**Product**
A palletizing robot arm with a vacuum layer gripper, on its own raised platform. It takes whole layers of cartons off pallets and sets them down on others.

**Who needs it**
- Grocery warehouses that still move layers by hand.
- We sell through dealers. Their fitters install and service it with hand tools and a hoist, and some will fit other tools.

**Volume and maker**
- 300 a year.
- A builder of heavy handling machines. Its boring heads do not reach 400 mm.

**Load**
- Layers of 1,200 × 800 mm, 100 to 250 mm high, up to 350 kg.
- Hold smooth-topped cartons with at least twice the layer's weight.

**Working space**
- The arm's foot stands 1,500 mm above the floor, level with the gangways.
- Pallets stand on the floor on all four sides of the platform, with their middle up to 2.6 m from the arm's turning axis.
- Stacks up to 2.0 m high, pallet included.
- The layer stays level, and turns through at least 80° about its own upright axis.
- Platform footprint: at most 2.4 × 1.8 m.
- Total mass: at most 4.6 t.

**Pace and accuracy**
- Main axes at 85°/s with a full layer.
- Return to a place within ±1 mm.

**Interfaces**
- Tool flange to ISO 9409-1-200-6-M16.
- Controller in a separate cabinet, joined by cables.
- Arm: 400 V three-phase, 15 kW averaged over a cycle.
- Suction: its own 400 V supply, 15 kW.
- Compressed air at 6 bar.

**Surroundings**
- Dry indoor hall with cardboard dust, two shifts a day.

# The design

**What the layer asks of the arm**

I allow 210 kg for the gripper, so the flange carries 560 kg, or 5.5 kN. The hardest cases are holding that load at full reach, turning it at full speed, and an emergency stop.

**Keeping a layer level, far out**

1. **Four driven axes and two parallelograms.** A six-axis wrist would need a tilt drive for 5.5 kN × 0.255 m = 1.4 kN m, and every kilogram out there adds 25 N m at the shoulder. Two rods and an elbow plate keep the flange level without a motor.

2. **Links of 1,220 and 1,300 mm, with the shoulder 390 mm out and 740 mm above the deck.** With the lower arm level and the curtains down at a floor pallet, the flange reaches 390 + 1,220 + 1,059 + 255 = 2,924 mm. Opened to 165°, the arm reaches 3,143 mm.

3. **The forearm stops 18° above level.** The upper rod's lever shrinks to 425 × sin 12° = 88 mm there, so the load alone puts 16 kN in the rod. At 30° it would reach dead centre. A block on the elbow plate meets a buffer 2° past the limit.

4. **The elbow drive sits at the elbow.** A drive on the turret would save about 160 kg out there, but needs a crank, a third rod and more pivots. I accept the weight and balance it.

**Holding 23.5 kN m at the shoulder**

5. **A gas balancer.** At full reach the load asks 5.5 kN × 2.50 m = 13.7 kN m, and the arm itself an estimated 9.8. The balancer gives 60 kN × 0.222 m = 13.3 kN m. About 10.2 remains for a drive rated at 10.4; gas 10 °C colder adds 0.45 to that, so the balancer must be made stronger. Without it the drive would have to be more than twice as strong.

6. **One large motor type for three axes**, so that dealers stock one: 52 N m, 125 N m peak.

| Axis | Need | Drive |
|---|---|---|
| A1 turret | load 560 × 3.14² = 5,500 kg m², with the arm about 9,100; 85°/s in 1 s takes 13.5 kN m | 212:1, 9 kN m rated, 20 peak |
| A2 shoulder | about 10.2 kN m after balancing | 235:1, 10.4 rated, 25 peak |
| A3 elbow | load 5.5 kN × 1.3 m = 7.1 kN m, plus an estimated 2 for forearm and wrist | 235:1, 10.4 rated, 25 peak |
| A4 flange | about 106 kg m²; 10 rad/s² takes 1.1 kN m | 92:1, 1.15 rated, 2.9 peak |

   At 85°/s an arm motor turns 3,330 rpm, under its 3,400 limit.

7. **Cycloidal reducers with their own main bearings.** A1's carry 44 kN m. A1 and A4 have hollow reducers with a spur stage before them. A1's 0.3 mm of tooth play shrinks through the 53:1 stage to about 0.13 mm at full reach.

8. **More than one turn at A1.** A fixed stop cannot allow 370°. A dog under the turret swings aside at a post until its shoulder bears, and stops the axis at 186° each way.

**Getting suction to a moving gripper**

9. **The blower rides on the turret's tail.** On the gripper its 130 kg would come off the payload. On the floor its hose would have to follow A1's 370°. Rigid 180 mm ducts follow the links, with compressible hoses across the joints. A second, 60 mm line serves the pump that holds slip sheets.

10. **Ninety-six cells, each behind a 15 mm throttle.** One open hood would lose its vacuum at the first gap. An uncovered cell takes only about 15 l/s of the blower's 550. The cells hold 0.67 m² × 12 kPa = 8.0 kN.

11. **A plate that sinks onto the layer.** Two 80 mm cylinders lift 5.4 kN against the layer's 3.4 and about 0.5 for the plate itself. Spring-applied rod locks hold the height without air. Over 270 mm of stroke the plate stays above the clamp pads, which suits different layer heights; the last 50 mm are for slip sheets. Four padded bars steady the sides, and a flap and a release valve let the layer go.

**Cables**

12. The loom rises through A1's 100 mm tube. It twists 280° per metre, so its wiring is only single cores and cables under 6 mm, with an 8 mm air hose beside them. Closed conduits follow the arm. Tool cable and air pass through A4's 60 mm tube and unplug at the wrist.

**Making 300 a year**

- Base, turret, lower arm and forearm: ductile iron, sand cast. Cores make the two arms hollow and stiff; the lower arm's wall is 15 mm and the forearm's 13.
- Elbow plate, rods and wrist: cast aluminium A356, to spare the shoulder.
- The 400 mm drive seats are beyond the boring heads. They are ground in one holding with the motor pilots, which also keeps the two true. The turret's 470 mm reducer seat and the elbow plate's 420 mm bearing seat are out of reach too: the first must be ground as well, and the second, in aluminium, turned on a vertical lathe.
- Platform: S235 plate, bar and tube, welded and bolted; the base's seat is faced afterwards.
- Gripper: aluminium plate, tube and section, welded; guide bores and rail seats are machined afterwards.
- Pinions and centre gears: 16MnCr5, hobbed and case hardened.
- Bought: motors, reducers, balancer, bearings, seals, blower, pump, hoses, cylinders, valves and sensors.

**Assembly and service**

1. Weld, face and anchor the platform.
2. Join turret, A1 reducer, stop dog and base on the bench, bolt them to the deck, then set in the A1 motor.
3. Fit the shoulder drive and the lower arm.
4. Build the forearm with its drive aside; add it, then the elbow plate with the upper rod.
5. Add the wrist, lower rod and balancer.
6. Mount blower, ducts and gripper, then the loom and hoses.

Every motor gear slides over its key by hand and is held by an end screw, so a fitter needs no press. The A3 motor comes out through the elbow plate once its cover is off. The suction plate's floor unscrews for cleaning.

The rod and wrist pins are a press fit in their bearings, and with plain flanges they would need a puller. So each flange has two tapped holes, in which M10 × 60 screws, threaded to the head, push the pin out. They reach 48 mm past the flange, and a pin is free after 43. At the tightest fit its two bearings hold a rod pin with about 30 N/mm² × 6,300 mm² × 0.15 = 28 kN. That is 14 kN a screw, and one of class 8.8 bears 33. Threaded rods and nuts draw the pins back in.

**Check against the brief**

| Target | Verdict |
|---|---|
| 350 kg layer | To be tested: A1, A3 and A4 have torque in reserve, A2 almost none at full reach; strength and fatigue of castings, rods and platform have still to be calculated |
| Layer 1,200 × 800, 100–250 high | Met: 1,200 × 800 suction face, 270 mm of height setting |
| Twice the layer's weight | To be tested: 2.3 by calculation when sealed; an estimated 2.1 on the worst carton with 0.5 mm joints |
| Foot at 1,500 mm | Met: the base's seat is at 1,500 mm |
| 2.6 m to a floor pallet | Met: 2.92 m |
| All four sides | Met: 370° |
| 2.0 m stacks | Met: the curtains clear 2.29 m at 2.6 m out |
| Level layer, 80° turn | Met: parallelograms; 90° with hoses on |
| Footprint | Met: 2.15 × 1.60 m of 2.4 × 1.8 |
| 4.6 t | Met on estimate: 4.13 t |
| 85°/s | To be tested: the motors are geared for it, but their torque at that speed and their heating over two shifts are unproven. At full reach A2 needs 10.2 kN m × 1.48 rad/s = 15 kW from an 8.2 kW motor: its peak curve must cover that, or the speed there must drop |
| ±1 mm | To be tested, once lost motion and flex at full reach are added up |
| ISO flange, separate controller, 6 bar air | Met: six M16 on 200 mm, 125 mm pilot; sockets at the base; cylinders reckoned at 6 bar |
| Arm supply, 15 kW average | To be tested; the cycle's mean power comes first |
| Suction supply, 15 kW | To be tested: the motors are rated at 13.2 kW, and their losses, to be had from the makers, come on top |
| Dust, two shifts | To be tested: the arm's joints are sealed, but the gripper's guide rods run open and need wipers; bearing life isn't worked out yet |
| Hand tools and hoist | Met by calculation: motors come out with hand tools, and long screws in their flanges push out the rod and wrist pins; the wrist bearings crush their seals on the way, so new ones go in each time |

**Trade-offs I accept**

- The hoses have no swivel. The controller must keep A4 between −26° and +64° and A2 between −30° and +90°; no hard stop guards these limits. Just past −30° the lower rod meets the silencer. This stays open: both axes need stops there, or safety-rated limits in the controller.
- The ducts on the tail sweep 1.25 m behind the axis, beyond the deck's edge, so the fence must allow for it.
- The buffers are for jog speed. After a full-speed runaway the bent stop dog is renewed. Whether it takes the 10 kJ of such a runaway, and what stops A2 and A3, must be calculated before release.
- After an emergency stop with a full layer at the forearm's top limit, the wrist bearings need checking. That isn't settled: if their load in such a stop exceeds the rating, they must be larger or the limit lower.
- Porous goods and wider gaps are held less well. If the blower loses power the clamps, at 410 N each, cannot carry a layer, so nobody may stand below. Every gate in the fence has a lock, shipped with the controller, that holds without power. It opens only when the arm stands still, the drives are cut, the clamps open and the vacuum let out, and neither the vacuum switch nor any layer sensor still reports a layer; pallet changes have to wait for that.
- Small voids are possible in the heavy castings; the first ones should be X-rayed.

The fence and its gate locks stand apart from the model below. No arm may run without them.

design.py (build123d, millimetres) builds the pieces and their assembly, and ends with product, the parts list, where each made piece names the folder of its shop programs. Its other words: bodies: what moves as one, the first standing still; joins: how the copies of a body hold; joints: a tree, each at 0 in the pose drawn; loops: pins that close a linkage; couples: gears, screws, belts and cables; followers: pushed along until they touch; order: each copy with the way it comes from, and how far; show: about six seconds of the product at work; stands: false if it is held, hung or bolted down; mounted: what a wall, door or bench holds; pushed: stays until it is moved on; slings: cloth or cord fast to two bodies; yearly: how many are made in a year; spec: the ratings, loads, sizes and flows of such a product; drives: what moves each axis; tools: tool points with their payload; unit: two parts of one bought reducer or screw; harnesses: wires and cables with their ends, holds and runs, cut to length; tolerances: datums, sizes and fits that matter, by piece. Part 1 of 6:

FILE: design.py
"""Four-axis palletizing robot arm with a vacuum layer gripper, on its steel platform."""
import math
from bisect import bisect
from collections import defaultdict, namedtuple
from contextlib import contextmanager
from itertools import accumulate

from build123d import *


X, Y, Z, ORIGIN = Vector(1, 0, 0), Vector(0, 1, 0), Vector(0, 0, 1), Vector(0, 0, 0)
ON_FLOOR = (Align.CENTER, Align.CENTER, Align.MIN)
PITCH = {3: 0.5, 4: 0.7, 5: 0.8, 6: 1, 8: 1.25, 10: 1.5, 12: 1.75, 16: 2, 20: 2.5, 24: 3}  # ISO 261
FINE_PITCH = {10: 1, 16: 1.5, 24: 1.5}  # of plugs, nipples and bulkhead fittings
CLEARANCE = {3: 3.4, 4: 4.5, 5: 5.5, 6: 6.6, 8: 9, 10: 11, 12: 13.5, 16: 17.5, 20: 22, 24: 25}
SOCKET_HEAD = {3: (5.5, 2.5), 4: (7, 3), 5: (8.5, 4), 6: (10, 5), 8: (13, 6), 10: (16, 8), 12: (18, 10), 16: (24, 14)}  # ISO 4762: head, key
HEXAGON = {6: (10, 4, 5.2), 8: (13, 5.3, 6.8), 10: (16, 6.4, 8.4), 16: (24, 10, 14.8), 20: (30, 12.5, 18), 24: (36, 15, 21.5)}  # ISO 4017, 4032: flats, head, nut
PLAY, PILOT_PLAY, PRESS, STOCK, DRAFT, LEAD_IN = 0.04, 0.06, 0.05, 3, 2, 0.8
SLOPE = math.tan(math.radians(DRAFT))
EDGE_BREAK = 0.3  # on the cut edges that a hand meets

Drilled = namedtuple("Drilled", "at out d depth kind pitch", defaults=["plain", 0])  # at: its mouth; kind: plain, pointed, tapped or reamed
Track = namedtuple("Track", "start end wide rise")  # a milled flat with round ends, open toward +z: the two centres on its floor
Seat = namedtuple("Seat", "at out d rise keep mouth", defaults=[0, 0])  # a milled round: its floor; keep: a spigot that it leaves; mouth: the height of its lead-in
Ring = namedtuple("Ring", "count pcd size start", defaults=[0])  # a circle of screws
Steps = namedtuple("Steps", "start outside inside", defaults=[()])  # a turned piece: (diameter, length) from z = start upward
Gear = namedtuple("Gear", "module teeth width")
Reducer = namedtuple("Reducer", "carrier pilot case flange flange_from flange_to length bore shaft output mount hub drain")  # drain: where the grease leaves the carrier
Servo = namedtuple("Servo", "square pilot body length cap shaft reach key mount sockets o_ring")  # sockets: (x, y, thread) for power and encoder
AirCylinder = namedtuple("AirCylinder", "bore stroke square length cap collar rod shoulder thread mount lock", defaults=[0])  # lock: the length of a rod lock before its front cap
Fold = namedtuple("Fold", "line thickness radius plane")  # a bent sheet: its middle line in a plane, and the bends' inner radius
Clip = namedtuple("Clip", "bore height offset screw")
Stop = namedtuple("Stop", "centre radius y buffer angles lug toward", defaults=[70, -1])  # the angles at which a lug of that width meets its two buffers; toward: the side of y on which they stand


def facing(at, out, x=None):
    """A place whose z points along out."""
    return Location(Plane(at, x_dir=x or (Y if abs(Vector(out).normalized().X) > 0.9 else X), z_dir=out))


def spot(frame, *at):
    return (frame * Pos(*at)).position


def way(frame, along):
    return spot(frame, along) - frame.position


def polar(radius, angle):
    return radius * math.cos(math.radians(angle)), radius * math.sin(math.radians(angle))


def side(xz, y):
    """A point of the arm's side view, at y across the arm."""
    return Vector(xz[0], y, xz[1])


def corners(x, y, z=0):
    return [Vector(a * x, b * y, z) for a in (-1, 1) for b in (-1, 1)]


def around(ring, centre, out):
    """The places of a ring of screws; the same from either side."""
    frame = facing(centre, Y if abs(out.Y) > 0.9 else Z)
    return [spot(frame, *polar(ring.pcd / 2, ring.start + 360 * k / ring.count), 0) for k in range(ring.count)]


def bored(floor, out, d, depth):
    return Seat(floor, out, d, depth + 1, mouth=depth)


def tapped(points, out, size, depth, pitches=PITCH):
    return [Drilled(Vector(p), out, size, depth, "tapped", pitches[size]) for p in points]


def grease_way(mouth, depth):
    """A drilling with a plug's thread at its mouth."""
    return [Drilled(mouth.position, way(mouth, Z), GREASE_BORE, depth, "pointed"), *tapped([mouth.position], way(mouth, Z), GREASE_THREAD, 12, FINE_PITCH)]


def passing(points, out, size, depth):
    return [Drilled(Vector(p), out, CLEARANCE[size], depth) for p in points]


def reamed(points, out, d, depth):
    return [Drilled(Vector(p), out, d, depth, "reamed") for p in points]


def tapped_ring(ring, centre, out, depth):
    return tapped(around(ring, centre, out), out, ring.size, depth)


def passing_ring(ring, centre, out, depth):
    return passing(around(ring, centre, out), out, ring.size, depth)


# ---------------------------------------------------------------- Axes and pose
DECK_Z = 1500  # the base's seat
SHOULDER = (390, 740)  # A2, out from A1 and above the deck
LOWER_ARM, FOREARM = 1220, 1300
WRIST_OUT, WRIST_DOWN = 255, 268
SWING, LEAN, RISE, TWIST = -23, 14, 1.5, 19  # A1; lower arm from upright; forearm from level; A4
REAR_LUG, FRONT_LUG = polar(600, 152), polar(425, 30)  # the short sides of the two parallelograms

BASE = Pos(0, 0, DECK_Z)
TURRET = BASE * Rot(0, 0, SWING)
LOWER = TURRET * Pos(side(SHOULDER, 0)) * Rot(0, LEAN - 90, 0)
ELBOW = LOWER * Pos(LOWER_ARM, 0, 0) * Rot(0, 90 - LEAN, 0)
FORE = ELBOW * Rot(0, -RISE, 0)
WRIST = FORE * Pos(FOREARM, 0, 0) * Rot(0, RISE, 0)
TOOL = WRIST * Pos(WRIST_OUT, 0, -WRIST_DOWN) * Rot(0, 0, TWIST)

# ---------------------------------------------------------------- Drives
SPIGOT, COLLAR, CASE_DEPTH = 6, 8, 78
# In the two upright reducers new grease goes in above the gear, and drives the old down through the cycloid stage to a plug under the carrier.
GREASE_THREAD, GREASE_BORE, DRAIN_RING, A1_DRAIN, A4_DRAIN = 10, 8, 10, (170, 310), (76, 240)  # a drain's radius and angle
A1_REDUCER = Reducer(400, 200, 470, 570, 110, 145, 160, 116, 150, Ring(18, 340, 16), Ring(24, 522, 16), Ring(6, 166, 8), polar(*A1_DRAIN))
ARM_REDUCER = Reducer(360, 210, 400, 490, 35, 65, 140, 0, 50, Ring(24, 284, 16), Ring(30, 450, 12), None, None)
A4_REDUCER = Reducer(176, 110, 210, 270, 16, 36, 90, 76, 95, Ring(12, 148, 10, 15), Ring(12, 240, 10, 15), Ring(6, 112, 6), polar(*A4_DRAIN))
MAIN_SERVO = Servo(175, 114.3, 160, 235, 45, 32, 68, 10, Ring(4, 200, 12, 45), ((104, 0, 40), (96, 48, 17)), 120)
WRIST_SERVO = Servo(130, 110, 120, 190, 38, 24, 46, 8, Ring(4, 145, 8, 45), ((83, -22, 23), (83, 22, 17)), 115)
SERVO_FLANGE, SERVO_SPIGOT, SOCKET_BACK, SOCKET_HIGH, SOCKET_BOX = 16, 4, 40, 16, 36
O_RING, O_GROOVE, CASE_GROOVE = 3, (4, 2.4), 7  # the cord; its groove's width and depth; the groove's middle, from a reducer's flange
STRAP, STRAP_SCREWS = (24, 250, 4), (10, 26)  # it holds the A3 motor's leads
A1_GEAR, A1_PINION, A4_GEAR, A4_PINION = Gear(3, 92, 30), Gear(3, 23, 34), Gear(2, 100, 20), Gear(2, 25, 24)
BACKLASH, KEY_HIGH = 0.15, 3.3
A1_CYCLOID, ARM_RATIO, A4_CYCLOID = 53, 235, 23
A1_CENTRES = A1_GEAR.module * (A1_GEAR.teeth + A1_PINION.teeth) / 2
A4_CENTRES = A4_GEAR.module * (A4_GEAR.teeth + A4_PINION.teeth) / 2
A1_HUB, A4_HUB = 175, 103  # the centre gears' seats, from the output faces
A1_GEAR_BLANK = Steps(0, [(282, 30)], [(140, 16), (200, 14)])
A4_GEAR_BLANK = Steps(0, [(204, 20)], [(90, 12), (140, 8)])
# The motors' shaft ends are DIN 748, 32 x 58 and 24 x 36. Each gear slides on by hand over the key, so that no force goes through the motor's bearings or brake.
# A pinion stands past the shaft's end, and the end screw clamps it against the shaft's shoulder.
A1_PINION_BLANK = Steps(0, [(75, 34), (52, 25)], [(32, 59)])
A4_PINION_BLANK = Steps(0, [(54, 24), (40, 13)], [(24, 37)])
PINION_WASHER, PINION_PROUD, SHAFT_SCREW, SHAFT_SHOULDER = (42, 5), 1, 10, (8, 10)  # the shoulder: how much larger it is, and how far before the flange
A1_TUBE = Steps(-4, [(123, 4), (116.07, 46), (113, 168), (110, 36)], [(100, 254)])  # shoulder, press seat, relief, the seal's track
A4_TUBE = Steps(-3, [(83, 3), (76.05, 28), (73, 102), (70, 30)], [(60, 163)])
INPUT_WEB = 12  # under the screw that holds an input gear on its motor
MOTOR_WALL = (145, 165)  # between an arm reducer and its motor, from the output face
REDUCER_CAP = Steps(0, [(210, 8)])

# ---------------------------------------------------------------- Pivots
TAPER = (50, 90, 21.75, 20, 17)  # bearing 30210: bore, outside, width, inner ring, outer ring
LUG = (178, 226)  # the faces of every lug that carries a rod pin
ROD = (115, 175)  # the faces of the rods' heads
ROD_HEAD, ROD_SHOULDER, PIN_SHANK = 70, 164, 60
ROD_SEAL, WRIST_SEAL, A1_SEAL, A4_SEAL = (60, 80, 8), (60, 90, 8), (110, 130, 12), (70, 90, 10)  # DIN 3760
PIN_SCREWS, CAP_SCREWS, TRUNNION_SCREWS = Ring(4, 86, 10, 45), Ring(4, 114, 8, 45), Ring(8, 96, 8)
PIN_JACKS, TRUNNION_JACKS = Ring(2, 86, 10), Ring(2, 96, 10, 22.5)  # long screws in these threads push a pin out of its bearings
ROD_PIN = Steps(-12, [(108, 12), (59.97, 63.75), (50.02, 39.8)])
KEEPER, SHIM = (58, 6), 0.5  # the shims are chosen to set the bearings' preload
ROD_CAP = Steps(-6, [(89.75, 6), (134, 8), (96, 9)], [(80, 17)])
EYE_HALF, FORK, EYE_SHOULDER = 58, (62, 112), 24.25
TRUNNION = Steps(-12, [(120, 12), (59.97, 66.5), (50.02, 20)], [(50, 12), (30, 86.5)])
RING_BEARING = (250, 340, 420, 38)  # bore, raceway, outside, a ring's width
RING_FACE, RING_STEP, RING_PILOT = 140, 4, 262
RING_INNER, RING_OUTER = Ring(12, 296, 10), Ring(12, 388, 10, 15)
BALANCER_FOOT, BALANCER_CRANK, BALANCER_FACE = (-420, 640), 230, -215
BALANCER_EYE, BALANCER_BARREL, BALANCER_ROD = (84, 40), (104, 50, 485), (40, 440)
BALANCER_PIN = Steps(-45, [(49.96, 89), (70, 10)], [(17.5, 56), (26, 43)])

# ---------------------------------------------------------------- End stops and mastering
LARGE_BUFFER, SMALL_BUFFER, BUFFER_FOOT, BUFFER_SCREWS = (70, 52, 40), (70, 30, 25), 6, (X * -20, X * 20)
A2_STOP, A3_STOP = Stop(SHOULDER, 290, 30, LARGE_BUFFER, (-32, 116)), Stop((0, 0), 288, -100, SMALL_BUFFER, (-167, -27))
STOP_LUG, ABUTMENT, A2_LUG_ANGLE, A2_LUG_TIP, A3_LUG_TIP, A3_EAR = (70, 70), (78, 60), -20, 55, -88, 36
# A block on the elbow plate meets two buffers on the forearm, before the upper rod can touch the wrist or the elbow's bearing, or come near dead centre
FOREARM_RISE, OVERRUN = (-113, 18), 2  # the forearm's limits from level, in the controller; the buffers stand so much further
LEVEL_BLOCK, LEVEL_BLOCK_ANGLE, LEVEL_BLOCK_SCREWS, LEVEL_EAR = (70, 110, 140), 100, corners(17, 37), 35
LEVEL_STOP = Stop((0, 0), 310, 65, LARGE_BUFFER, (LEVEL_BLOCK_ANGLE - FOREARM_RISE[1] - OVERRUN, LEVEL_BLOCK_ANGLE - FOREARM_RISE[0] + OVERRUN), LEVEL_BLOCK[1], 1)
# A dog hangs under the turret and swings aside at the base's post until its shoulder bears, so that A1 stops at 186 degrees each way
# The buffers take a jog. In a runaway at full speed, reach and load (10 kJ) the dog's leg bends over the post, and the dog is renewed.
DOG_ANGLE, DOG_R, DOG_Z, DOG_PLATE, DOG_PIN, DOG_SWING = 67.5, 300, 360, 25, (25, 100), 40
DOG_LEG, DOG_WAIST, DOG_SHOULDER, DOG_GAP = (46, 220), 74, (96, 8), (3, 1.2)  # half its width, and length; the shoulder's reach and radius; its room under the cast roof and beside the cheeks
DOG_FORK, STOP_POST, POST_SEAT = (374, 170, 64), (78, 76, 203), (26, 177)  # the fork's outer radius, width and depth; a buffer's seat, sideways and up
POST_CORE = (42, 60, 148)  # the post is cored out from below: diameter, from, to
# A gauge pin in two reamed holes sets A1 and A4 at 0, the lower arm upright and the forearm square to it.
# At A1 it drops through the dog's fork into a boss of the base; at A4 through the wrist's neck and the reducer's flange into the tool flange
GAUGE, GAUGE_DEPTH, A2_GAUGE_EAR = 10, 12, (100, 66)
A1_GAUGE, A1_GAUGE_AT, A4_GAUGE_AT, A4_GAUGE_GUIDE = 12, Vector(*polar(356, 77)), Vector(*polar(116, 120)), 45

# ---------------------------------------------------------------- Base
A1_FACE, FOOT_TOP, BASE_UNDER = 190, 34, 150
# The foot is relieved underneath, inside its bolts, so that its root is little thicker than the cone that feeds it
BASE_PROFILE = [(412, -3), (480, -3), (478, 24, 6), (402, 58, 6), (396, 82, 4), (372, 88, 20), (222, 178, 20), (206, 193), (96, 193), (97, 147), (200, 147, 10), (364, 47, 30), (366, 15, 6), (409, 15, 8)]
BASE_WINDOW = [(-376, -62, 25), (-222, -62, 25), (-222, 62, 25), (-376, 62, 25)]
DRAIN_BOSS, DRAIN_MOUTH, DRAIN_FACE = (64, 36), (245, 174), 18  # the mouth's radius and height; the plug's spot face
BASE_BOSSES, BASE_BOSS = around(Ring(6, 560, 6, 30), Z * 153, Z), (20, 24)  # the drill starts on their flat tops
FOOT_BOLTS, FOOT_DOWELS, FOOT_DOWEL = Ring(12, 890, 24, 15), Ring(2, 890, 20, 120), (20, 60)
# The drum is two open half shells, which their screws draw onto the base. The front one comes off for the dog, its buffers and the drain.
DRUM_R, DRUM_SHEET, DRUM_Z, DRUM_SCREW_Z, DRUM_SCREWS, DRUM_HOLE = 395, 3, (56, 394), 68, (-85, -28, 28, 85), 7  # the screws' angles from a shell's middle
DRUM_WINDOW, DRUM_REAR, DRUM_FRONT, DRUM_ARC = (150, 100, 135), 125, 305, 179.5  # wide, high, its middle above the deck; the shells' middles and sweep
PANEL_X, PANEL_Z, PANEL_WIDE, PANEL_SHEET, HOOD_SHEET = (-720, -369), (62, 262), 300, 4, 2
HOOD_PLAY, GASKET, GASKET_GAP = 2.5, (15, 6), 4  # the box's edges press the gasket on the drum
PANEL_FEET = [Vector(-440, y, PANEL_Z[0]) for y in (-66, 66)]
SOCKETS_Y, SOCKET_Z, SOCKET_SIZE, SOCKET_SCREWS = (95, 25, -45, -110), 150, (43, 93), (16, 51.5)  # heavy-duty housings, size 16 B
AIR_INLET, AIR_SHANK = (-78, 230), 20
# Each earth wire has a stud of its own, masked in coating: two in the box and two on its face, one on its hood, and three on bare faces of base and deck
PANEL_EARTHS = [*[Pos(-560, y, PANEL_Z[0] + PANEL_SHEET) for y in (-125, -80)], *[facing((PANEL_X[0], 132, z), -X) for z in (86, 232)]]
HOOD_EARTH, DECK_EARTH = facing((-560, PANEL_WIDE / 2 + HOOD_PLAY + HOOD_SHEET, 130), Y), Vector(-120, 560)
BASE_EARTHS, EARTH_COLLAR, EARTH_SHANK = [Vector(*polar(FOOT_BOLTS.pcd / 2, a), FOOT_TOP) for a in (150, 90)], 4, 12
PANEL_LEG, PANEL_LEG_AT, PANEL_LEDGE = 40, Vector(-610, 0, 0), 6
HOOD_SCREWS = [Vector(PANEL_X[0] + 24, y, PANEL_Z[1]) for y in (-120, 0, 120)]

# ---------------------------------------------------------------- Turret
TURRET_SEAT, TURRET_RIM, TURRET_TOP = A1_FACE + A1_REDUCER.flange_to, 400, 432
TURRET_PROFILE = [(58, 402), (229, 402, 10), (232, 332), (284, 332), (287, 400, 10), (395, 400), (394, 416, 8), (300, 428, 200), (58, 428)]
HOUSING_PROFILE = [(197, 62), (266, 62), (268, 100, 8), (256, 112, 8), (254, 200, 60), (236, 238, 12), (212, 238, 8), (204, 162, 16), (128, 162), (124, 168), (53, 168), (52, 145), (197, 145)]
PEDESTAL_ROWS = [(420, 72, 368, -70, 262, 2.6), (452, 74, 408, -6, 250, 3), (492, 80, 478, 44, 238, 3.5), (545, 95, 552, 60, 230, 4), (620, 122, 612, 66, 222, 4), (690, 150, 630, 72, 210, 4)]
PEDESTAL_WALL, PEDESTAL_WINDOW = 26, (235, 480, 34)
FEED_RIB, FEED_RIB_Y = (245, 500, (62, 200)), (-40, 135)  # inside the pedestal; the shoulder's ring is fed through it as it freezes
HORN = (SHOULDER[0] + REAR_LUG[0], SHOULDER[1] + REAR_LUG[1])
HORN_WEB = [(-270, 430, 10), (110, 430, 10), (160, 640, 10), (190, 850, 10), (*HORN, 66), -1500]
HORN_WINDOW = [(-95, 570, 50), (10, 570, 50), (20, 790, 50), (-85, 850, 50)]
WEB_Y, TAIL_Y, TAIL_BOSS = (184, 220), (-183, -131), (84, 40)
TAIL_WEB = [(-340, 410, 6), (-90, 420, 10), (-100, 460, 20), -550, (-385, 650, 54), (*BALANCER_FOOT, 54), (-372, 455, -40)]  # the balancer's lug; its rear edge is blended into the rim
CARRIER_ANGLES = (95, 114, 162, 194, 232, 265, 295)
CARRIER_PADS = [Vector(*polar(350, a), TURRET_TOP) for a in CARRIER_ANGLES]
PAD_RIB, PAD_RIB_DEEP = (314, 0, (88, 44)), 6  # under the rim; each of these pads is fed through one as it freezes
A1_POST, GREASE_PORT, VENT_PORT = Rot(0, 0, -140) * Pos(0, 118, TURRET_TOP), Vector(-30, -125, TURRET_TOP), Vector(-30, 100, TURRET_TOP)
HUB_PADS = (A1_POST.position, (A1_POST.position + GREASE_PORT) / 2, GREASE_PORT, VENT_PORT)  # they run together with the seal's boss, and are fed as one
A2_PORTS, A3_PORTS = [polar(165, a) for a in (-60, 90)], [polar(263, a) for a in (-155, 100)]  # grease and vent, about their axes

# ---------------------------------------------------------------- Lower arm: x along it, z to its rear
LOWER_PARTING, LOWER_WALL = -170, 15
LOWER_ROWS = [(-228, -228, 228, -198, -26), (50, -223, 223, -208, -28), (200, -194, 194, -228, -48), (380, -166, 166, -248, -78), (620, -148, 148, -262, -95),
              (830, -150, 150, -260, -108), (1010, -178, 178, -246, -138), (1170, -210, 210, -224, -148), (1435, -215, 215, -212, -148)]
LOWER_ROOM, LOWER_WINDOWS = (70, 1120), [(450, 55), (740, 50)]  # x, radius
LOWER_RIB = [(215, 150, 184, -206, -140), (380, 122, 163, -245, -140), (620, 104, 145, -259, -140), (830, 106, 147, -257, -140), (1000, 134, 168, -226, -150)]  # along each edge of its outer face
ELBOW_FACE, ARM_FLANGE, DISH_R = -145, 40, 170
ROOT_BOSS, ROOT_BOSS_Y = (-20, -226, (50, 44)), (-186, -130)
DUCT_LINE = Pos(348, -283, 0) * Rot(0, -12, 0)  # the outer face of the duct plate
DUCT_PLATE, DUCT_PLATE_SCREWS = (-25, 600, -118, 45, 15), (150, 400)
GUARD_X, GUARD_HIGH, GUARD_SHEET = (180, 355), 105, 2

# ---------------------------------------------------------------- Forearm
FOREARM_SIDE, FOREARM_WALL = ELBOW_FACE + ARM_REDUCER.flange_to, 13
FOREARM_ROWS = [(-262, -262, 262, -78, 78), (50, -258, 258, -78, 78), (200, -218, 218, -78, 78), (370, -174, 174, -77, 77), (610, -118, 118, -70, 70), (850, -80, 80, -58, 58),
                (1080, -62, 62, -54, 54), (1270, -64, 64, -54, 54), (1358, -66, 66, -54, 54)]
FOREARM_ROOM, FOREARM_WINDOWS = (70, 1225), [(400, 70), (700, 45), (1050, 26)]
FOREARM_RIB = [(215, 170, 211, -80, 20), (370, 133, 171, -86, 20), (610, 81, 115, -80, 20), (850, 49, 77, -67, 20), (1080, 37, 59, -58, 20), (1200, 38, 58, -51, 20)]
SHELF = Pos(270, -230, 283) * Rot(0, 8.5, 0)  # the top of the duct beam
SHELF_BRACKETS, SHELF_SCREWS, SHELF_FACE = (60, 300), (-135, -170), -88
FOREARM_CLIP = Vector(900, -62, 0)
FOREARM_PAD = [(445, -25), (535, 10), (445, 45)]  # a boss with three tapped holes for the user's equipment

# ---------------------------------------------------------------- Elbow plate and rods
LIFTING_EYE = (-318, 392)
PLATE_Y, PLATE_WEB = (181, 223), 201
PLATE_OUTLINE = [(0, 0, 250), (*FRONT_LUG, 68), (*LIFTING_EYE, 46), (*REAR_LUG, 72), -700]
PLATE_POCKETS = [[(-425, 255, 14), (-252, 80, 14), -250, (60, 264, 14), (-270, 312, 14)], [(236, 50, 14), (296, 140, 14), (268, 218, 14), (150, 232, 14)]]
BOWL_RIM, COVER, COVER_SCREWS = 318, (332, 6), Ring(6, 314, 6, 30)  # the A3 motor is changed through this cover
BOWL_PROFILE = [(0, BOWL_RIM + STOCK), (167, BOWL_RIM + STOCK), (172, 215), (0, 215)]
BOWL_ROOM = [(0, 330), (146, 330), (156, 170), (0, 170)]
BOWL_SLOT, BOWL_GATE = (104, 52, -56, 226), (60, 24)  # radius, width, start and sweep of the way of the motor's leads; angle and width of their way in
LOWER_ROD_OUTLINE = [(0, 0, 62), (560, -540, -690), (880, -40, -190), (LOWER_ARM, 0, 62), (880, 150, 140), (560, -360, 650)]
LOWER_ROD_WIDE, LOWER_ROD_FLANGE, LOWER_ROD_WEB = 54, 22, 18  # its section is an I
UPPER_ROD_ROWS = [(40, -50, 50, 120, 170), (130, -34, 34, 120, 170), (260, -22, 22, 121, 169), (1040, -22, 22, 121, 169), (1170, -34, 34, 120, 170), (1260, -50, 50, 120, 170)]

# ---------------------------------------------------------------- Wrist: its origin is the pivot
A4_FACE, WRIST_DECK, WRIST_WALL = -243, -95, 20
WRIST_SEAT = A4_FACE + A4_REDUCER.flange_to
WRIST_ROWS = [(-170, 124, 396, -131, 131, 2), (-140, 108, 434, -143, 152, 2.1), (-100, 78, 462, -153, 180, (2.6, 2.3)), (-30, 44, 492, -160, 212, (3.8, 2.5)),
              (50, 40, 518, -158, 219, (4.5, 2.5)), (125, 40, 540, -156, 219, (4.5, 2.5))]
WRIST_RIM = [(-200, -104), (-138, -96, 30), (-62, 18, 40), (60, 48, 80), (150, 104, 40), (240, 108), (240, 200), (-200, 200)]  # y, z of the scoop's edge
WRIST_BACK = [(-20, 48), (272, 52, 30), (334, -100, 20), (350, -100), (350, 200), (-20, 200)]  # x, z of the near wall's edge
WRIST_HORN = [(180, 24, 40), (365, 16, 40), (456, 110, 32), (*FRONT_LUG, 64), -400]
WRIST_WINDOW = [(252, 52, 26), (350, 54, 32), (332, 108, 24)]
WRIST_CHEEK = [(0, 0, 72), (105, -62, 30), (105, 16, 30)]
# A cross wall joins the fork's cheeks before the forearm's nose, and a rib leads the rod's pull from the horn to the far cheek
FORK_WALL, HORN_RIB = (70, 0, (132, 200), 46), [(100, 86, 24), (212, 190, 24)]  # both in plan; the wall has its size at that height
FORK_GAP = [(0, -88), (84, -88, 10), (108, 100), (0, 100)]  # x, z of the room between the cheeks
WRIST_CLIP = Vector(240, -163, -58)
WRIST_FLOOR, GUTTER_R, GUTTER_HOLES = -112, 144, range(50, 115, 12)  # the scoop's drains start on its level floor, round the neck
TOOL_FLANGE = Steps(0, [(250, 25)], [(125, 8), (62, 7), (110, 10)])  # ISO 9409-1-200-6-M16
TOOL_SCREWS, TOOL_PIN, TOOL_PIN_OUT = Ring(6, 200, 16, 30), (16, 28), 12
SOCKET_SHELF, SOCKET_SHELF_Z, TOOL_SOCKET_AT, TOOL_UNION_AT = (-28, 58, -145, -56, 8), 215, (36, -120), (-6, -120)
TOOL_SOCKET = Steps(-30, [(22, 20), (24, 10), (32, 5), (23, 20)])  # the loom's mouth, thread, collar, the tool's mouth

# ---------------------------------------------------------------- Platform
DECK_OUTLINE = [(-1530, -540), (240, -540), (620, -270), (620, 1060), (-1530, 1060)]
DECK_EDGE = [(*p, 5) for p in DECK_OUTLINE]  # with its corners rounded
DECK_PLATE, WEB_HIGH, WEB_PLATE, WEB_INSET, SILL_PLATE, SILL_WIDE = 25, 225, 12, 94, 20, 300
DECK_SEAT = (970, 700, 2)  # a ring that is faced after welding: outside, inside, depth
DECK_UNDER = DECK_Z + DECK_SEAT[2] - DECK_PLATE
SILL_Z = DECK_UNDER - WEB_HIGH - SILL_PLATE
STIFFENERS = [(40, -70), (), (110, -40), (40, 1000, -40), (40, -40)]  # along each web, from its start or its end
CROSS_WEBS, STIFFENER_WIDE = (-500, 0), 70
LEGS = [(-1390, -400), (480, -130), (480, 920), (-1390, 920)]
LEG, LEG_FLANGE, LEG_PLATE, LEG_BOLTS = 260, 16, 280, (95, 85)
LEG_LENGTH = SILL_Z - 2 * SILL_PLATE
TIE, TIE_Z, BRACE = (100, 5), 800, (60, 4)
BRACE_RISE, BRACE_ANGLE = SILL_Z - TIE_Z - TIE[0] / 2, 35

# ---------------------------------------------------------------- Suction line
DUCT_D, DUCT_WALL, DUCT_BEND_R, LONG_DUCT, SHORT_DUCT, RISER_DUCT = 180, 2, 180, 670, 500, 370
PIPE_D, PIPE_WALL, LONG_PIPE, SHORT_PIPE, PIPE_APART, DUCT_STAND = 60, 2, 500, 220, 165, 142
BEND_TAIL, CLIP_BAND, CLIP_STUD, STUD_LENGTH, DUCT_BEAM, BRACKET = 50, (30, 4), 12, 15, (50, 50, 500), (70, 10)
# Each duct runs along its z and stands off its support along its x.
TURRET_DUCT, TURRET_CLIPS = facing((-225, -580, TURRET_TOP + 20 + DUCT_STAND), -X, Z), (110, 520)
ARM_DUCT, ARM_CLIPS = facing((-45, -DUCT_STAND, 0), X, -Y), (90, 535)
TOP_DUCT, TOP_CLIPS = facing((-45, 0, DUCT_STAND), X, Z), (50, 440)
CUFF, HOSE_WALL, HOSE_PITCH, BAND = 30, 1.5, 36, (32, 1.5)
HOSE_RIBS = {DUCT_D: [(0, -7.5), (2.6, -1.5), (2.6, 1.5), (0, 7.5)], PIPE_D: [(0, -7), (1.4, 0), (0, 7)]}
CARRIER_PLATE = 20
CARRIER_TOP = TURRET_TOP + CARRIER_PLATE
CARRIER_OUTLINE = [(200, -360, 20), (200, -255, 20), (-400, -255, 20), (-400, -125, 20), (-305, -125, 20), (-305, 150, 20), (-340, 150, 10), (-340, 245, 20), (20, 245, 20), (20, 400, 20), (110, 470, 30),
                   (110, 760, 40), (-480, 760, 40), (-480, 300, 60), (-860, -60, 60), (-860, -630, 40), (-260, -630, 40), (-160, -410, 60)]
BLOWER_AT, BLOWER_FEET, VOLUTE_Z = Vector(-620, -280, CARRIER_TOP), Ring(4, 370, 12, 45), (485, 660)
SILENCER_AT, SILENCER, SILENCER_SCREWS = (-390, 350), (280, 1130), Ring(4, 196, 8, 45)
SILENCER_SEAMS, SILENCER_BANDS, SILENCER_STAY = range(250, 1100, 100), (490, 524), (50, 545, 53)
VOLUTE, BLOWER_INLET = [(5, -45, 385), (*SILENCER_AT, 135), -70], Pos(0, 0, 690) * Rot(0, 0, 168)
PUMP_AT, PUMP_FEET, PUMP_TOP = Vector(-60, 590, CARRIER_TOP), Ring(4, 270, 12, 45), 730
CABINET_AT, CABINET = Vector(-360, 480, CARRIER_TOP), (200, 320, 420)
BIG_CLIP, LOOM_CLIP, SMALL_CLIP, FEED_CLIP, TOOL_CLIP = Clip(43, 28, 38, 8), Clip(33, 28, 38, 8), Clip(23, 20, 26, 6), Clip(27, 20, 26, 6), Clip(8.5, 20, 26, 6)
CLIP_FOOT = 8

# ---------------------------------------------------------------- Gripper: its origin is the flange's face
ADAPTER, HEAD_PLATE, HEAD_SCREWS = (240, 320, 20), (400, 320, 20), (84, 118)
HEAD_SEAT = Seat(Z * 18, Z, 410, STOCK)  # the adapter's seat, faced after welding
ADAPTER_BORE, CENTRING_RING = 120, Steps(0, [(120.06, 20), (124.96, 7)], [(100, 27)])  # the pilot of ISO 9409-1-200
HEAD_DOWELS, HEAD_DOWEL = [Vector(103, 84), Vector(-103, -84)], (12, 36)
LID, LID_Z = (1260, 920, 10), -388
LID_VENTS, LID_VENT = corners(400, 388), (320, 76)  # no vacuum can build up behind the curtains
TOWER_X, TOWER_PLATE, TOWER_FOOT = 190, 10, 245
TOWER_WEB_Y, TOWER_WEB = 137, [(50, 270, 30), (142, 140, 60), (142, 0), (TOWER_X, 0), (TOWER_X, 220), (80, -LID_Z - ADAPTER[2] - HEAD_SEAT.at.Z)]  # half of a frame between the cheeks
BEAM, BEAM_WALL, BEAM_Y, BEAM_LENGTH, BLOCK_LENGTH = 80, 6, 290, 1020, 325
INLET_AT, INLET = (-388, -145), (200, 4, 280)
FLAP, FLAP_Z, SPINDLE, FLAP_SCREWS, FLAP_BUSH, ACTUATOR, ACTUATOR_SCREWS = (189, 189, 3), 180, (12, 12, 226), (-60, 60), 18, (62, 70), 28
SPINDLE_SOCKET = SPINDLE[0] + 0.25
FLAP_SEAL, FLAP_LIP = 3, 0.3  # a cellular rubber sheet under the flap, so much larger than the trunk's bore all round; it drags with 2 N m
RELEASE_VALVE, RELEASE_Z, RELEASE_SCREWS, GAUGE_PORT = (80, 50), 80, 44, Vector(100, 70, 150)  # bore and length
STUB_AT, STUB = (-130, 212), (60, 4, 310)
BELLOWS_FLANGE = (250, 3)  # it is bedded in sealant under the lid, and comes off for the flap
PLEATS, PLEAT_DEPTH = 16, 19  # of the bellows between lid and suction plate
GUIDES, GUIDE_TUBE, GUIDE_ROD, GUIDE_BUSH = corners(145, 95), (48, 4, 618), (25, 680), 60
GUIDE_SPREAD, GUIDE_GROOVE, GUIDE_CAP = 190, 40, Steps(-10, [(39.9, 10), (48, 14)])
GUIDE_Z, GUIDE_STUD = -538, (12, 35)
# After welding, lid and head plate are bored in line for the guide tubes, which are then bonded in; the seats of the rails and the guide rods are milled
GUIDE_BORE, RAIL_SEAT, ROD_SEAT = GUIDE_TUBE[0] + 0.1, (26, 1.5), (32, 1)  # a seat's width and depth
LIFTS, LIFT_Z, LIFT_WINDOW, ROD_WASHER = (Y * -86, Y * 86), -574, (100, 100), (21, 37, 3)
SADDLE, LIFT_HOSE_HOLES = (150, 380, 10), [Vector(92, y) for y in (-60, 60)]
LOCK_HOSE_HOLES, HEIGHT_SENSOR_AT = [Vector(-92, y) for y in (-75, 75)], Vector(400, 150, LID_Z)
# The plate hangs on a flanged bush on each piston rod, and floats 2 mm each way on it, so that only the guides lead it
FLOAT_BUSH, FLOAT_HOLE = Steps(-3.5, [(44, 3.5), (26, 15.2)], [(20.5, 18.7)]), 30
# The plate sinks onto the layer at 1 bar, and a spring-applied lock on each rod holds it at that height, with or without air.
# The last 50 mm of the stroke are for slip sheets: the height sensor keeps the clamps open there.
LIFT_CYLINDER = AirCylinder(80, 320, 95, 448, 38, 45, 25, 46, 20, Ring(4, 102, 10, 45), 80)
CLAMP_CYLINDER = AirCylinder(32, 80, 45, 174, 28, 30, 12, 26, 10, Ring(4, 46, 6, 45))
# The suction plate is a ribbed box: the blower's plenum above, and below it the tubes to the cells, with the pump's chamber round them. Its floor unscrews for cleaning
SUCTION, COVER_SHEET, SUCTION_SHEET, PLENUM, SUCTION_HIGH, SUCTION_RIM, FOAM = (1200, 800), 5, 3, 57, 20, 5, 20
PLATE_DEEP = PLENUM + SUCTION_SHEET + SUCTION_HIGH
RIBS_Y, RIB_TABS, RIB_TAB, RIB_WINDOW, RIB_PITCH = (-170, 0, 170), (-450, -150, 150, 450), 40, (90, 28), 150
HUB_PLATE = (350, 345, 15)
PLATE_TOP = LIFT_Z - LIFT_CYLINDER.shoulder - ROD_WASHER[2] - FLOAT_BUSH.outside[1][1]
HUB_Z = PLATE_TOP + HUB_PLATE[2]
# Each of the 96 cells draws through a throttle of its own: over a 0.5 mm joint between cartons it keeps 94 % of the vacuum, and left open it takes 15 l/s of the blower's 550.
# Their 0.67 m2 hold 8 kN at 0.12 bar, and 7.7 kN on a layer of 15 cartons
CELLS, CELL_PITCH, CELL_LAND, CELL_CORNER, THROTTLE = (12, 8), (96, 94), 10, 10, 15
CELL_TUBES = [p.position for p in GridLocations(2 * CELL_PITCH[0], 2 * CELL_PITCH[1], CELLS[0] // 2, CELLS[1] // 2)]  # each feeds the four cells that meet under it
SHEET_PORTS = [p.position for p in GridLocations(2 * CELL_PITCH[0], 2 * CELL_PITCH[1], CELLS[0] // 2 - 1, CELLS[1] // 2 - 1)]  # they hold slip sheets
SHEET_POSTS = [p for i, k in ((0.5, 0.5), *((i, k) for i in (1.5, 3.5, 5.5) for k in (1.5, 3.5))) for p in corners(i * CELL_PITCH[0], k * CELL_PITCH[1])]  # their screws are reached through the cells
SHEET_PORT, SHEET_POST, SHEET_GASKET, SHEET_GAP = (8, 30), 20, 3, 2  # a port's hole and cup; the gasket is squeezed to the gap
CELL_TUBE, FEED_TUBE, NUT_TUBE = (70, 4, SUCTION_HIGH), (60, 4, PLENUM + COVER_SHEET + BEND_TAIL), (60, 4, PLATE_DEEP)
# Each clamp has its origin on the lid's edge, with x outward.
SIDES = [Rot(0, 0, 90 * k) * Pos(LID[k % 2] / 2, 0, LID_Z) for k in range(4)]
RAIL, RAIL_X, RAIL_PITCH, CARRIAGES_X, CARRIAGE = (300, 20, 17.5), -170, 60, (-198, -75), (77.5, 44, 30)  # profile rail 20
CARRIAGE_SCREWS, SLIDE_PLATE, SLIDE_NECK, LUG_PLATE, LUG_NOTCH = (18, 16), 20, 80, 10, 28
SLIDE_Z = CARRIAGE[2] - RAIL_SEAT[1]
CYLINDER_AT = Vector(-150, -90, 55)
LADDER_WIDE, LADDER_X, LADDER_Z, LADDER_SHEET = 340, 170, (-640, 125), 4
LADDER_SIDE = [(69, -640), (180, -640), (180, 125), (100, 125), (-45, 72), (-45, 28), (95, 6, 25), (95, -400, 100), (69, -490)]
LADDER_WINDOWS, LADDER_SLOTS = [(-140, 140, -26, 24), (-140, 140, -320, -135), (-140, -14, -470, -352), (14, 140, -470, -352), (-140, 140, -610, -530)], (-70, -140, -240, -310, -380)
LADDER_EYES = [(10, 68, 30), (75, 68, 10), (108, 68, 10), (108, 98, 10)]  # x, z, diameter
BAR, BAR_X, BAR_Z, BAR_LENGTHS = (50, 6), 40, -645, (780, 1220)
WING_SHEET, WING_HIGH, WING_DROP = 4, 170, 15
CURTAIN, CURTAIN_WIDE, RIM_LENGTHS = 1.5, 1310, (876, LID[0])
SHORT_CURTAIN_EDGE = [(467, -680), (467, -562), (438, -436), (438, -364), (458, -82), (458, 0)]  # it follows the long curtains, which lap over it
CURTAIN_FOLD = Fold([(0.75, -4), (0.75, -70), (-22, -400), (14.25, -590), (14.25, -668)], CURTAIN, 250, Plane.XZ)
RIM_BAR, STRIP, STRIP_LENGTHS, STRIP_SCREWS = (15, 30), (30, 4), (740, 1080), (5, 7)
CLAMP_PAD = 15
LATCHES_Y, LATCH_SCREWS = (360, 430), [Vector(-24, y) for y in (-14, 14)]  # from the middle of a short and a long side
BOX_AT, BOX, BOX_WALL, BOX_FOOT = Vector(10, -280, -188), (400, 120, 160), 2, (20, 60, 40)
BOX_FEET, GLAND, SMALL_GLAND = (-150, 150), Steps(-8, [(20, 8), (26, 16)], [(9.5, 24)]), Steps(-8, [(20, 8), (26, 16)], [(5.5, 24)])
BOX_ENTRIES = {"tool": (Vector(-122, 60, 128), Y), "valve": (Vector(52, 60, 18), Y), "height": (Vector(104, 60, 30), Y), "left": (Vector(-200, -10, 30), -X), "right": (Vector(200, -10, 40), X)}
VALVE_BLOCK_AT, VALVE_BLOCK, SOLENOIDS = Vector(-75, 0, LID_Z), (175, 70, 70), 6
SIGHT_Y, SIGHT, SENSOR, SENSOR_LENS, SENSOR_SCREWS = 215, 12, (36, 21, 52), 18, (-11, 11)  # each sensor looks at the layer through its clamp bar
OUTRIGGER_Y, OUTRIGGER = 140, [(200, -160), (410, -130), (410, -45), (200, -45)]
BOARD, BOARD_HOLES, STANDOFF, CELL_HOLDER_HOLES = (100, 60, 1.6), (44, 24), 10, [(2.4, 12), (19.4, 12)]


# ================================================================ Shapes that many pieces share
def outline(points, plane=Plane.XY):
    """A face through the corners (x, y) or (x, y, radius)."""
    runs = []
    for before, here, after in zip([points[-1], *points], points, [*points[1:], points[0]]):
        p = Vector(*here[:2])
        if len(here) == 2:
            runs.append([p])
            continue
        a, b = (Vector(*before[:2]) - p).normalized(), (Vector(*after[:2]) - p).normalized()
        half = math.acos(a.dot(b)) / 2
        back = here[2] / math.tan(half)
        runs.append([p + a * back, p + (a + b).normalized() * (here[2] / math.sin(half) - here[2]), p + b * back])
    return joined(runs, plane)


def belt(circles, plane=Plane.XZ):
    """A face drawn tight round circles (x, y, radius), anticlockwise; a number between two is the radius of the arc that blends them, hollow if negative."""
    circles, normals = list(circles), []
    for k, r in enumerate(circles):
        if not isinstance(r, tuple):
            a, b = circles[k - 1], circles[(k + 1) % len(circles)]
            to_a, to_b, apart = abs(r - a[2]), abs(r - b[2]), math.dist(a[:2], b[:2])
            angle = math.atan2(b[1] - a[1], b[0] - a[0]) + math.copysign(math.acos((to_a ** 2 + apart ** 2 - to_b ** 2) / (2 * to_a * apart)), r)
            circles[k] = (a[0] + to_a * math.cos(angle), a[1] + to_a * math.sin(angle), r)
    for a, b in zip(circles, [*circles[1:], circles[0]]):
        normals.append(math.degrees(math.atan2(b[1] - a[1], b[0] - a[0]) - math.acos(round((a[2] - b[2]) / math.dist(a[:2], b[:2]), 11))))
    runs = []
    for (x, y, r), first, last in zip(circles, [normals[-1], *normals], normals):
        sweep_angle = (last - first) % 360 if r > 0 else -((first - last) % 360)
        runs.append([Vector(x, y) + Vector(*polar(r, first + sweep_angle * f)) for f in (0, 0.5, 1)])
    return joined(runs, plane)


def joined(runs, plane):
    """A face from corners and three-point arcs, with straight lines between them."""
    edges = []
    for run, following in zip(runs, [*runs[1:], runs[0]]):
        if len(run) == 3:
            edges.append(Edge.make_three_point_arc(*run))
        if (run[-1] - following[0]).length > 1e-6:
            edges.append(Edge.make_line(run[-1], following[0]))
    return plane * Face(Wire(edges))


def oblong(x0, x1, y0, y1, radius=0, plane=Plane.XY):
    return outline([(x, y, radius) if radius else (x, y) for x, y in ((x0, y0), (x1, y0), (x1, y1), (x0, y1))], plane)


def shifted(points, by, closed=False):
    """The line through points, moved to its left."""
    p = [Vector(*q) for q in points]
    left = [Z.cross(b - a).normalized() for a, b in zip(p, p[1:] + p[:closed])]
    pairs = zip([left[-1 if closed else 0], *left], left if closed else [*left, left[-1]])
    return [tuple(q + (a + b) * (by / (1 + a.dot(b))))[:2] for q, (a, b) in zip(p, pairs)]


def bent(line, thickness, radius, plane):
    """The section of a sheet that is bent along a middle line."""
    p = [Vector(*q) for q in line]
    turns = [(b - a).cross(c - b).Z for a, b, c in zip(p, p[1:], p[2:])]
    skins = []
    for hand in (1, -1):
        skin = shifted(line, hand * thickness / 2)
        skins.append([skin[0], *((*q, radius + thickness * (turn * hand < 0)) for q, turn in zip(skin[1:], turns)), skin[-1]])
    return outline(skins[1] + skins[0][::-1], plane)


def rod(at, along, d, length):
    return Solid.make_cylinder(d / 2, length, Plane(facing(at, along)))


def block(x0, x1, y0, y1, z0, z1):
    return Solid.make_box(x1 - x0, y1 - y0, z1 - z0, Plane((x0, y0, z0)))


def cone(at, along, d, length, draft=DRAFT):
    """A round that widens with the draft."""
    return Solid.make_cone(d / 2, d / 2 + length * math.tan(math.radians(draft)), length, Plane(facing(at, along)))


def pad(at, out, d, deep):
    """A cast boss, with stock on its face."""
    return cone(Vector(at) + out * STOCK, -out, d, deep + STOCK, 2 * DRAFT)


def spun(profile, place=Location()):
    return place * Solid.revolve(outline(profile, Plane.XZ), 360, Axis.Z)


def inside(circles, by):
    return [(*c[:2], c[2] - by) if isinstance(c, tuple) else c - by for c in circles]


def web(circles, y, to):
    """A drafted wall from y to the y named by to."""
    inset = abs(to - y) * SLOPE
    ends = [belt(inside(circles, less), Plane.XZ.offset(-at)).outer_wire() for at, less in ((y, 0), (to, inset))]
    return Solid.make_loft(ends, ruled=True)


def stump(x, z, size, y, root, tip):
    """A drafted block from root to tip, which has its size at y."""
    return web([(x + a * (size[0] / 2 - 6), z + b * (size[1] / 2 - 6), 6 + abs(y - root) * SLOPE) for a, b in ((-1, -1), (1, -1), (1, 1), (-1, 1))], root, tip)


def cut(*solids):
    add(list(solids), mode=Mode.SUBTRACT, clean=False)


def drill(holes):
    if holes:
        cut(*[rod(h.at, -h.out, h.d, h.depth) if h.kind in ("plain", "tapped") else spun([(0, 0), (h.d / 2, 0), (h.d / 2, h.depth), (0, h.depth + 0.3 * h.d)], facing(h.at, -h.out)) for h in holes])


def machined(casting, seats, holes, tracks=()):
    with BuildPart() as piece:
        add(casting, clean=False)
        cut(*[rod(s.at, s.out, s.d, s.rise).cut(rod(s.at, s.out, s.keep, s.rise)) if s.keep else rod(s.at, s.out, s.d, s.rise) for s in seats],
            *[cone(s.at + s.out * (s.mouth - 2 * LEAD_IN), s.out, s.d - 2 * LEAD_IN, 3 * LEAD_IN, 45) for s in seats if s.mouth])
        for t in tracks:
            extrude(belt([(p.X, p.Y, t.wide / 2) for p in (t.start, t.end)], Plane.XY.offset(t.start.Z)), t.rise, dir=Z, mode=Mode.SUBTRACT)
        drill(holes)
    return piece.part


def edges_broken(piece, only=None):
    """Breaks the square outside edges of a piece, or only those of some faces or outlines."""
    normals = defaultdict(list)
    for face in piece.faces():
        for edge in face.edges():
            normals[edge].append(face.normal_at(edge @ 0.5))
    edges = [e for e in dict.fromkeys((only or piece).edges()) if len(normals[e]) == 2 and not (e.is_closed and e.length < 30)]
    return piece.chamfer(EDGE_BREAK, None, [e for e in edges if Vector.get_angle(*normals[e]) > 60 and not piece.is_inside(e @ 0.5 + Vector.sub(*normals[e]) * 0.05)])


def ends_broken(bar):
    return edges_broken(bar, bar.faces().filter_by(Plane.XY))


def plate(face, thickness, holes=(), windows=()):
    """A flat piece on z = 0."""
    with BuildPart() as piece:
        extrude(face, thickness, dir=Z)
        for window in windows:
            extrude(window, thickness, dir=Z, mode=Mode.SUBTRACT)
        drill(holes)
    return piece.part


def disc(d, at=(0, 0)):
    return Face(Wire.make_circle(d / 2, Plane((*tuple(at)[:2], 0))))


def contour(start, steps, hand, opens=True):
    """The (radius, z) line of turned steps, with a lead-in on each edge; hand: 1 outside, -1 inside."""
    line, z = [], start
    for k, (d, length) in enumerate(steps):
        r, top = d / 2, z + length
        low = k == 0 or (d - steps[k - 1][0]) * hand > 0
        high = opens if k == len(steps) - 1 else (d - steps[k + 1][0]) * hand > 0
        line += [(r - hand * LEAD_IN, z), (r, z + LEAD_IN)] if low else [(r, z)]
        line += [(r, top - LEAD_IN), (r - hand * LEAD_IN, top)] if high else [(r, top)]
        z = top
    return line


def is_through(steps):
    return math.isclose(sum(length for _, length in steps.inside), sum(length for _, length in steps.outside))


def turned(steps, holes=()):
    outside = contour(steps.start, steps.outside, 1)
    inside = contour(steps.start, steps.inside, -1, is_through(steps))
    if not is_through(steps):
        inside += [(0, inside[-1][1] if inside else steps.start), (0, outside[-1][1])]
    with BuildPart() as piece:
        revolve(outline(outside + inside[::-1], Plane.XZ), Axis.Z)
        drill(holes)
    return piece.part


def tube(d, wall, length, holes=()):
    with BuildPart() as piece:
        Cylinder(d / 2, length, align=ON_FLOOR)
        Cylinder(d / 2 - wall, length, align=ON_FLOOR, mode=Mode.SUBTRACT)
        drill(holes)
    return piece.part

def box_tube(size, wall, length, holes=(), mitre=0):
    """A square hollow section along z, with both ends sawn at the same angle."""
    with BuildPart() as piece:
        with BuildSketch(Plane.XY.offset(-size)):
            RectangleRounded(size, size, 2 * wall)
            RectangleRounded(size - 2 * wall, size - 2 * wall, wall, mode=Mode.SUBTRACT)
        extrude(amount=length + 2 * size)
        for z, keep in ((0, Keep.TOP), (length, Keep.BOTTOM)):
            split(bisect_by=Plane((0, 0, z), z_dir=(-math.tan(math.radians(mitre)), 0, 1)), keep=keep)
        drill(holes)
    return piece.part


def flat_bar(wide, thick, length, holes=()):
    with BuildPart() as piece:
        Box(wide, thick, length, align=ON_FLOOR)
        drill(holes)
    return piece.part


def section(x, y0, y1, z0, z1, above, below, mid):
    """The outline across a link at x, widest at mid; above, below: 2 an ellipse, 6 nearly square."""
    y, half, edges = (y0 + y1) / 2, (y1 - y0) / 2, []
    for high, power in ((z1 - mid, above), (z0 - mid, below)):
        lean = min(math.tan(math.radians(2 * DRAFT)) * abs(high), 0.6 * half)
        turns = [k * math.pi / 200 for k in range(201)]
        rise = [math.sin(t) ** (2 / power) if 0 < k < 200 else 0 for k, t in enumerate(turns)]
        fine = [(y + (half - lean * r) * math.copysign(abs(math.cos(t)) ** (2 / power), math.cos(t)), mid + high * r) for t, r in zip(turns, rise)]
        run = [0, *accumulate(map(math.dist, fine, fine[1:]))]
        points = [Vector(x, *fine[0])]
        for s in (run[-1] * k / 12 for k in range(1, 12)):
            i = bisect(run, s) - 1
            a, b = Vector(x, *fine[i]), Vector(x, *fine[i + 1])
            points.append(a + (b - a) * ((s - run[i]) / (run[i + 1] - run[i])))
        ends = [Vector(0, -lean, hand * high).normalized() * min(run[-1] / 12, 2 * abs(high)) for hand in (1, -1)]
        edges.append(Edge.make_spline([*points, Vector(x, *fine[-1])], ends, parameters=list(range(13)), scale=False))
    return Wire(edges)


def barrel(row, hand):
    """Rows that close a link's end round its joint."""
    x, y0, y1, z0, z1, above, below, mid = row
    rows = []
    for f in (0.12, 0.2, 0.3, 0.4, 0.5, 0.6, 0.7, 0.8, 0.87, 0.93, 0.97, 0.99, 1):
        thin = 1 - 1.3 * (1 - f) ** 4
        rows.append((x + hand * y1 * (1 - math.sqrt(1 - f * f)), y0 * f, y1 * f, mid + (z0 - mid) * thin, mid + (z1 - mid) * thin, above, below, mid))
    return rows[::hand]


def even(rows, count):
    """Rows at even steps, on curves through the given ones that never overshoot them."""
    steps = [math.hypot(b[0] - a[0], max(abs(v - u) for u, v in zip(a[1:5], b[1:5]))) for a, b in zip(rows, rows[1:])]
    rates = [[(v - u) / h for u, v in zip(a, b)] for a, b, h in zip(rows, rows[1:], steps)]
    slopes = [rates[0], *([2 * p * q / (p + q) if p * q > 0 else 0 for p, q in zip(a, b)] for a, b in zip(rates, rates[1:])), rates[-1]]
    out = []
    for i in range(count):
        s, k = i * sum(steps) / (count - 1), 0
        while k < len(steps) - 1 and s > steps[k]:
            s, k = s - steps[k], k + 1
        t, h = s / steps[k], steps[k]
        out.append([(1 + 2 * t) * (1 - t) ** 2 * a + t * (1 - t) ** 2 * h * p + t * t * (3 - 2 * t) * b + t * t * (t - 1) * h * q
                    for a, b, p, q in zip(rows[k], rows[k + 1], slopes[k], slopes[k + 1])])
    return out


def body(rows, along=X, full=5, mid=0, barrels=False, wall=0, span=(-math.inf, math.inf)):
    """A smooth solid through rows (along, from, to, y from, y to, fullness). With wall: the room inside it, over span."""
    powers = [r[5] if len(r) > 5 else full for r in rows]
    rows = [(*r[:5], *(n if isinstance(n, tuple) else (n, n)), (r[3] + r[4]) / 2 if mid is None else mid) for r, n in zip(rows, powers)]
    if barrels:
        rows = barrel(rows[0], 1) + rows[1:-1] + barrel(rows[-1], -1)
    if wall:
        rows = [(r[0], r[1] + wall, r[2] - wall, r[3] + wall, r[4] - wall, *r[5:]) for r in even(rows, 400) if span[0] <= r[0] <= span[1]]
    plane = Plane(ORIGIN, x_dir=along, z_dir=Y)
    return Solid.make_loft([plane * section(*r) for r in even(rows, 40 if barrels else 14)])


# ================================================================ The arm's castings
def twins(rows):
    """A rib's rows, and those of its twin on the link's other edge."""
    return rows, [(x, -b, -a, *across) for x, a, b, *across in rows]


def clip_screw(place, clip):
    """The mouth of the tapped hole for a clip that stands at place."""
    return spot(place, 0, clip.offset, 0)


def fixing(out, depth, *points):
    """Holes that hold a piece on the mill's table, and drain it later."""
    return passing(points, out, 6, depth)


def side_faces(piece, *levels):
    return piece.faces().filter_by(Plane.XZ).filter_by(lambda f: round(f.center().Y, 2) in levels)


def rims(faces):
    return ShapeList(f.outer_wire() for f in faces)


def lug_seats(xz, bored_from=Y):
    return [Seat(side(xz, LUG[0]), -Y, 146, 2 * STOCK), Seat(side(xz, LUG[1]), Y, 146, 2 * STOCK), bored(side(xz, LUG[bored_from.Y < 0]) - bored_from, bored_from, PIN_SHANK, LUG[1] - LUG[0] + 1)]


def drive_bores(output):
    """The seats of an arm reducer and its motor. They are too large for the boring head, and are ground true to each other in one holding."""
    return [bored(output + Y * (ARM_REDUCER.flange_to + CASE_DEPTH), -Y, ARM_REDUCER.case, CASE_DEPTH), Seat(output + Y * (MOTOR_WALL[1] + 1), -Y, MAIN_SERVO.pilot, 22)]


def add_lug(xz):
    add([pad(side(xz, LUG[0]), -Y, 118, 12), pad(side(xz, LUG[1]), Y, 118, 12)], clean=False)
    cut(cone(side(xz, LUG[1] + 2 * STOCK), -Y, PIN_SHANK - 9, 62))


def ear(stop, radius, angle, y, to, tip=18):
    """A web from the rim of a reducer's housing out to a point."""
    spread = 0.6 * tip
    return Pos(side(stop.centre, 0)) * web([(*polar(232, angle - spread), 16), (*polar(radius, angle), tip), (*polar(232, angle + spread), 16)], y, to)


def stop_frames(stop):
    """The lug's frame at each end of its travel, and the side on which the buffer stands."""
    return [(Pos(side(stop.centre, 0)) * Rot(0, -angle, 0), hand) for angle, hand in zip(stop.angles, (-1, 1))]


def buffer_seats(stop):
    return [frame * facing((stop.radius, stop.y, hand * (stop.lug / 2 + stop.buffer[2])), (0, stop.toward * SLOPE, -hand), X) for frame, hand in stop_frames(stop)]


def buffer_holes(seats):
    return [h for seat in seats for h in tapped([spot(seat, p) for p in BUFFER_SCREWS], way(seat, Z), 8, 16)]


def abutments(stop, root, face):
    """A block behind each buffer, so that it is only squeezed, and an ear that leads its load into the housing."""
    across, solids = (stop.lug + ABUTMENT[1]) / 2 + stop.buffer[2], []
    for (frame, hand), angle in zip(stop_frames(stop), stop.angles):
        solids += [frame * stump(stop.radius, hand * across, ABUTMENT, stop.y, root, stop.y + stop.toward * stop.buffer[1] / 2),
                   ear(stop, math.hypot(stop.radius, across), angle + hand * math.degrees(math.atan2(across, stop.radius)), root, face, 34)]
    return solids


def abutment_ends(stop, y=None):
    """The middle of each abutment's tip, or of its section at y."""
    middles = [spot(seat, -Z * ABUTMENT[1] / 2) for seat in buffer_seats(stop)]
    return [Vector(p.X, stop.y + stop.toward * stop.buffer[1] / 2 if y is None else y, p.Z) for p in middles]


def pin_socket(mouth):
    """The cast hole that is bored for a balancer pin."""
    return cone(mouth - Y * (BALANCER_PIN.start + STOCK), -Y, 39, 50)


def lug_holes(xz):
    return tapped_ring(PIN_SCREWS, side(xz, LUG[1]), Y, 22)


def drum_holes(middle):
    return [h for a in DRUM_SCREWS for h in tapped([(*polar(DRUM_R - DRUM_SHEET, middle + a), DRUM_SCREW_Z)], Vector(*polar(1, middle + a)), 6, 12)]


BASE_GAUGE, BASE_DRAIN = A1_GAUGE_AT + Z * A1_FACE, Rot(0, 0, A1_DRAIN[1]) * facing(side(DRAIN_MOUTH, 0), X)
DRAIN_SEAT = Seat(BASE_DRAIN.position, way(BASE_DRAIN, Z), DRAIN_FACE, 2 * STOCK)
BASE_SEATS = [Seat(ORIGIN, -Z, 970, 2 * STOCK), Seat(Z * BASE_UNDER, -Z, 376, 2 * STOCK), Seat(Z * A1_FACE, Z, 430, 2 * STOCK),
              bored(Z * (BASE_UNDER - 1), Z, A1_REDUCER.pilot, A1_FACE - BASE_UNDER + 1), Seat(Z * DRUM_Z[0], Z, 830, 30, 2 * (DRUM_R - DRUM_SHEET)), Seat(BASE_GAUGE, Z, 34, 2 * STOCK),
              *[Seat(p, Z, 56, 24) for p in around(FOOT_BOLTS, Z * FOOT_TOP, Z)], *[Seat(p, Z, 36, 24) for p in (*around(FOOT_DOWELS, Z * FOOT_TOP, Z), *BASE_EARTHS)], *[Seat(p, Z, 34, 2 * STOCK) for p in PANEL_FEET]]
STOP_POST_AT = Rot(0, 0, DOG_ANGLE + 180) * Pos(DOG_R + DOG_PLATE / 2, 0, 0) * Rot(90, 0, 0)
A1_BUFFER_SEATS = [STOP_POST_AT * facing((0, POST_SEAT[1], hand * POST_SEAT[0]), (0, math.tan(math.radians(DOG_SWING)), hand), X) for hand in (-1, 1)]
PANEL_FOOT_HOLES = tapped(PANEL_FEET, Z, 8, 16)
BASE_HOLES = [*passing_ring(FOOT_BOLTS, Z * FOOT_TOP, Z, FOOT_TOP), *passing_ring(A1_REDUCER.output, Z * A1_FACE, Z, A1_FACE - BASE_UNDER), *drum_holes(DRUM_REAR), *drum_holes(DRUM_FRONT), *PANEL_FOOT_HOLES,
              *buffer_holes(A1_BUFFER_SEATS), *reamed(around(FOOT_DOWELS, Z * FOOT_TOP, Z), Z, FOOT_DOWEL[0], FOOT_TOP), *reamed([BASE_GAUGE], Z, A1_GAUGE, GAUGE_DEPTH), *tapped(BASE_EARTHS, Z, 8, 16),
              *grease_way(BASE_DRAIN, DRAIN_MOUTH[0] - A1_DRAIN[0] + 5), Drilled(Vector(*A1_REDUCER.drain, A1_FACE), Z, GREASE_BORE - 1, A1_FACE - DRAIN_MOUTH[1] + 2, "pointed")]
BASE_FIXING = fixing(Z, 66, *BASE_BOSSES)
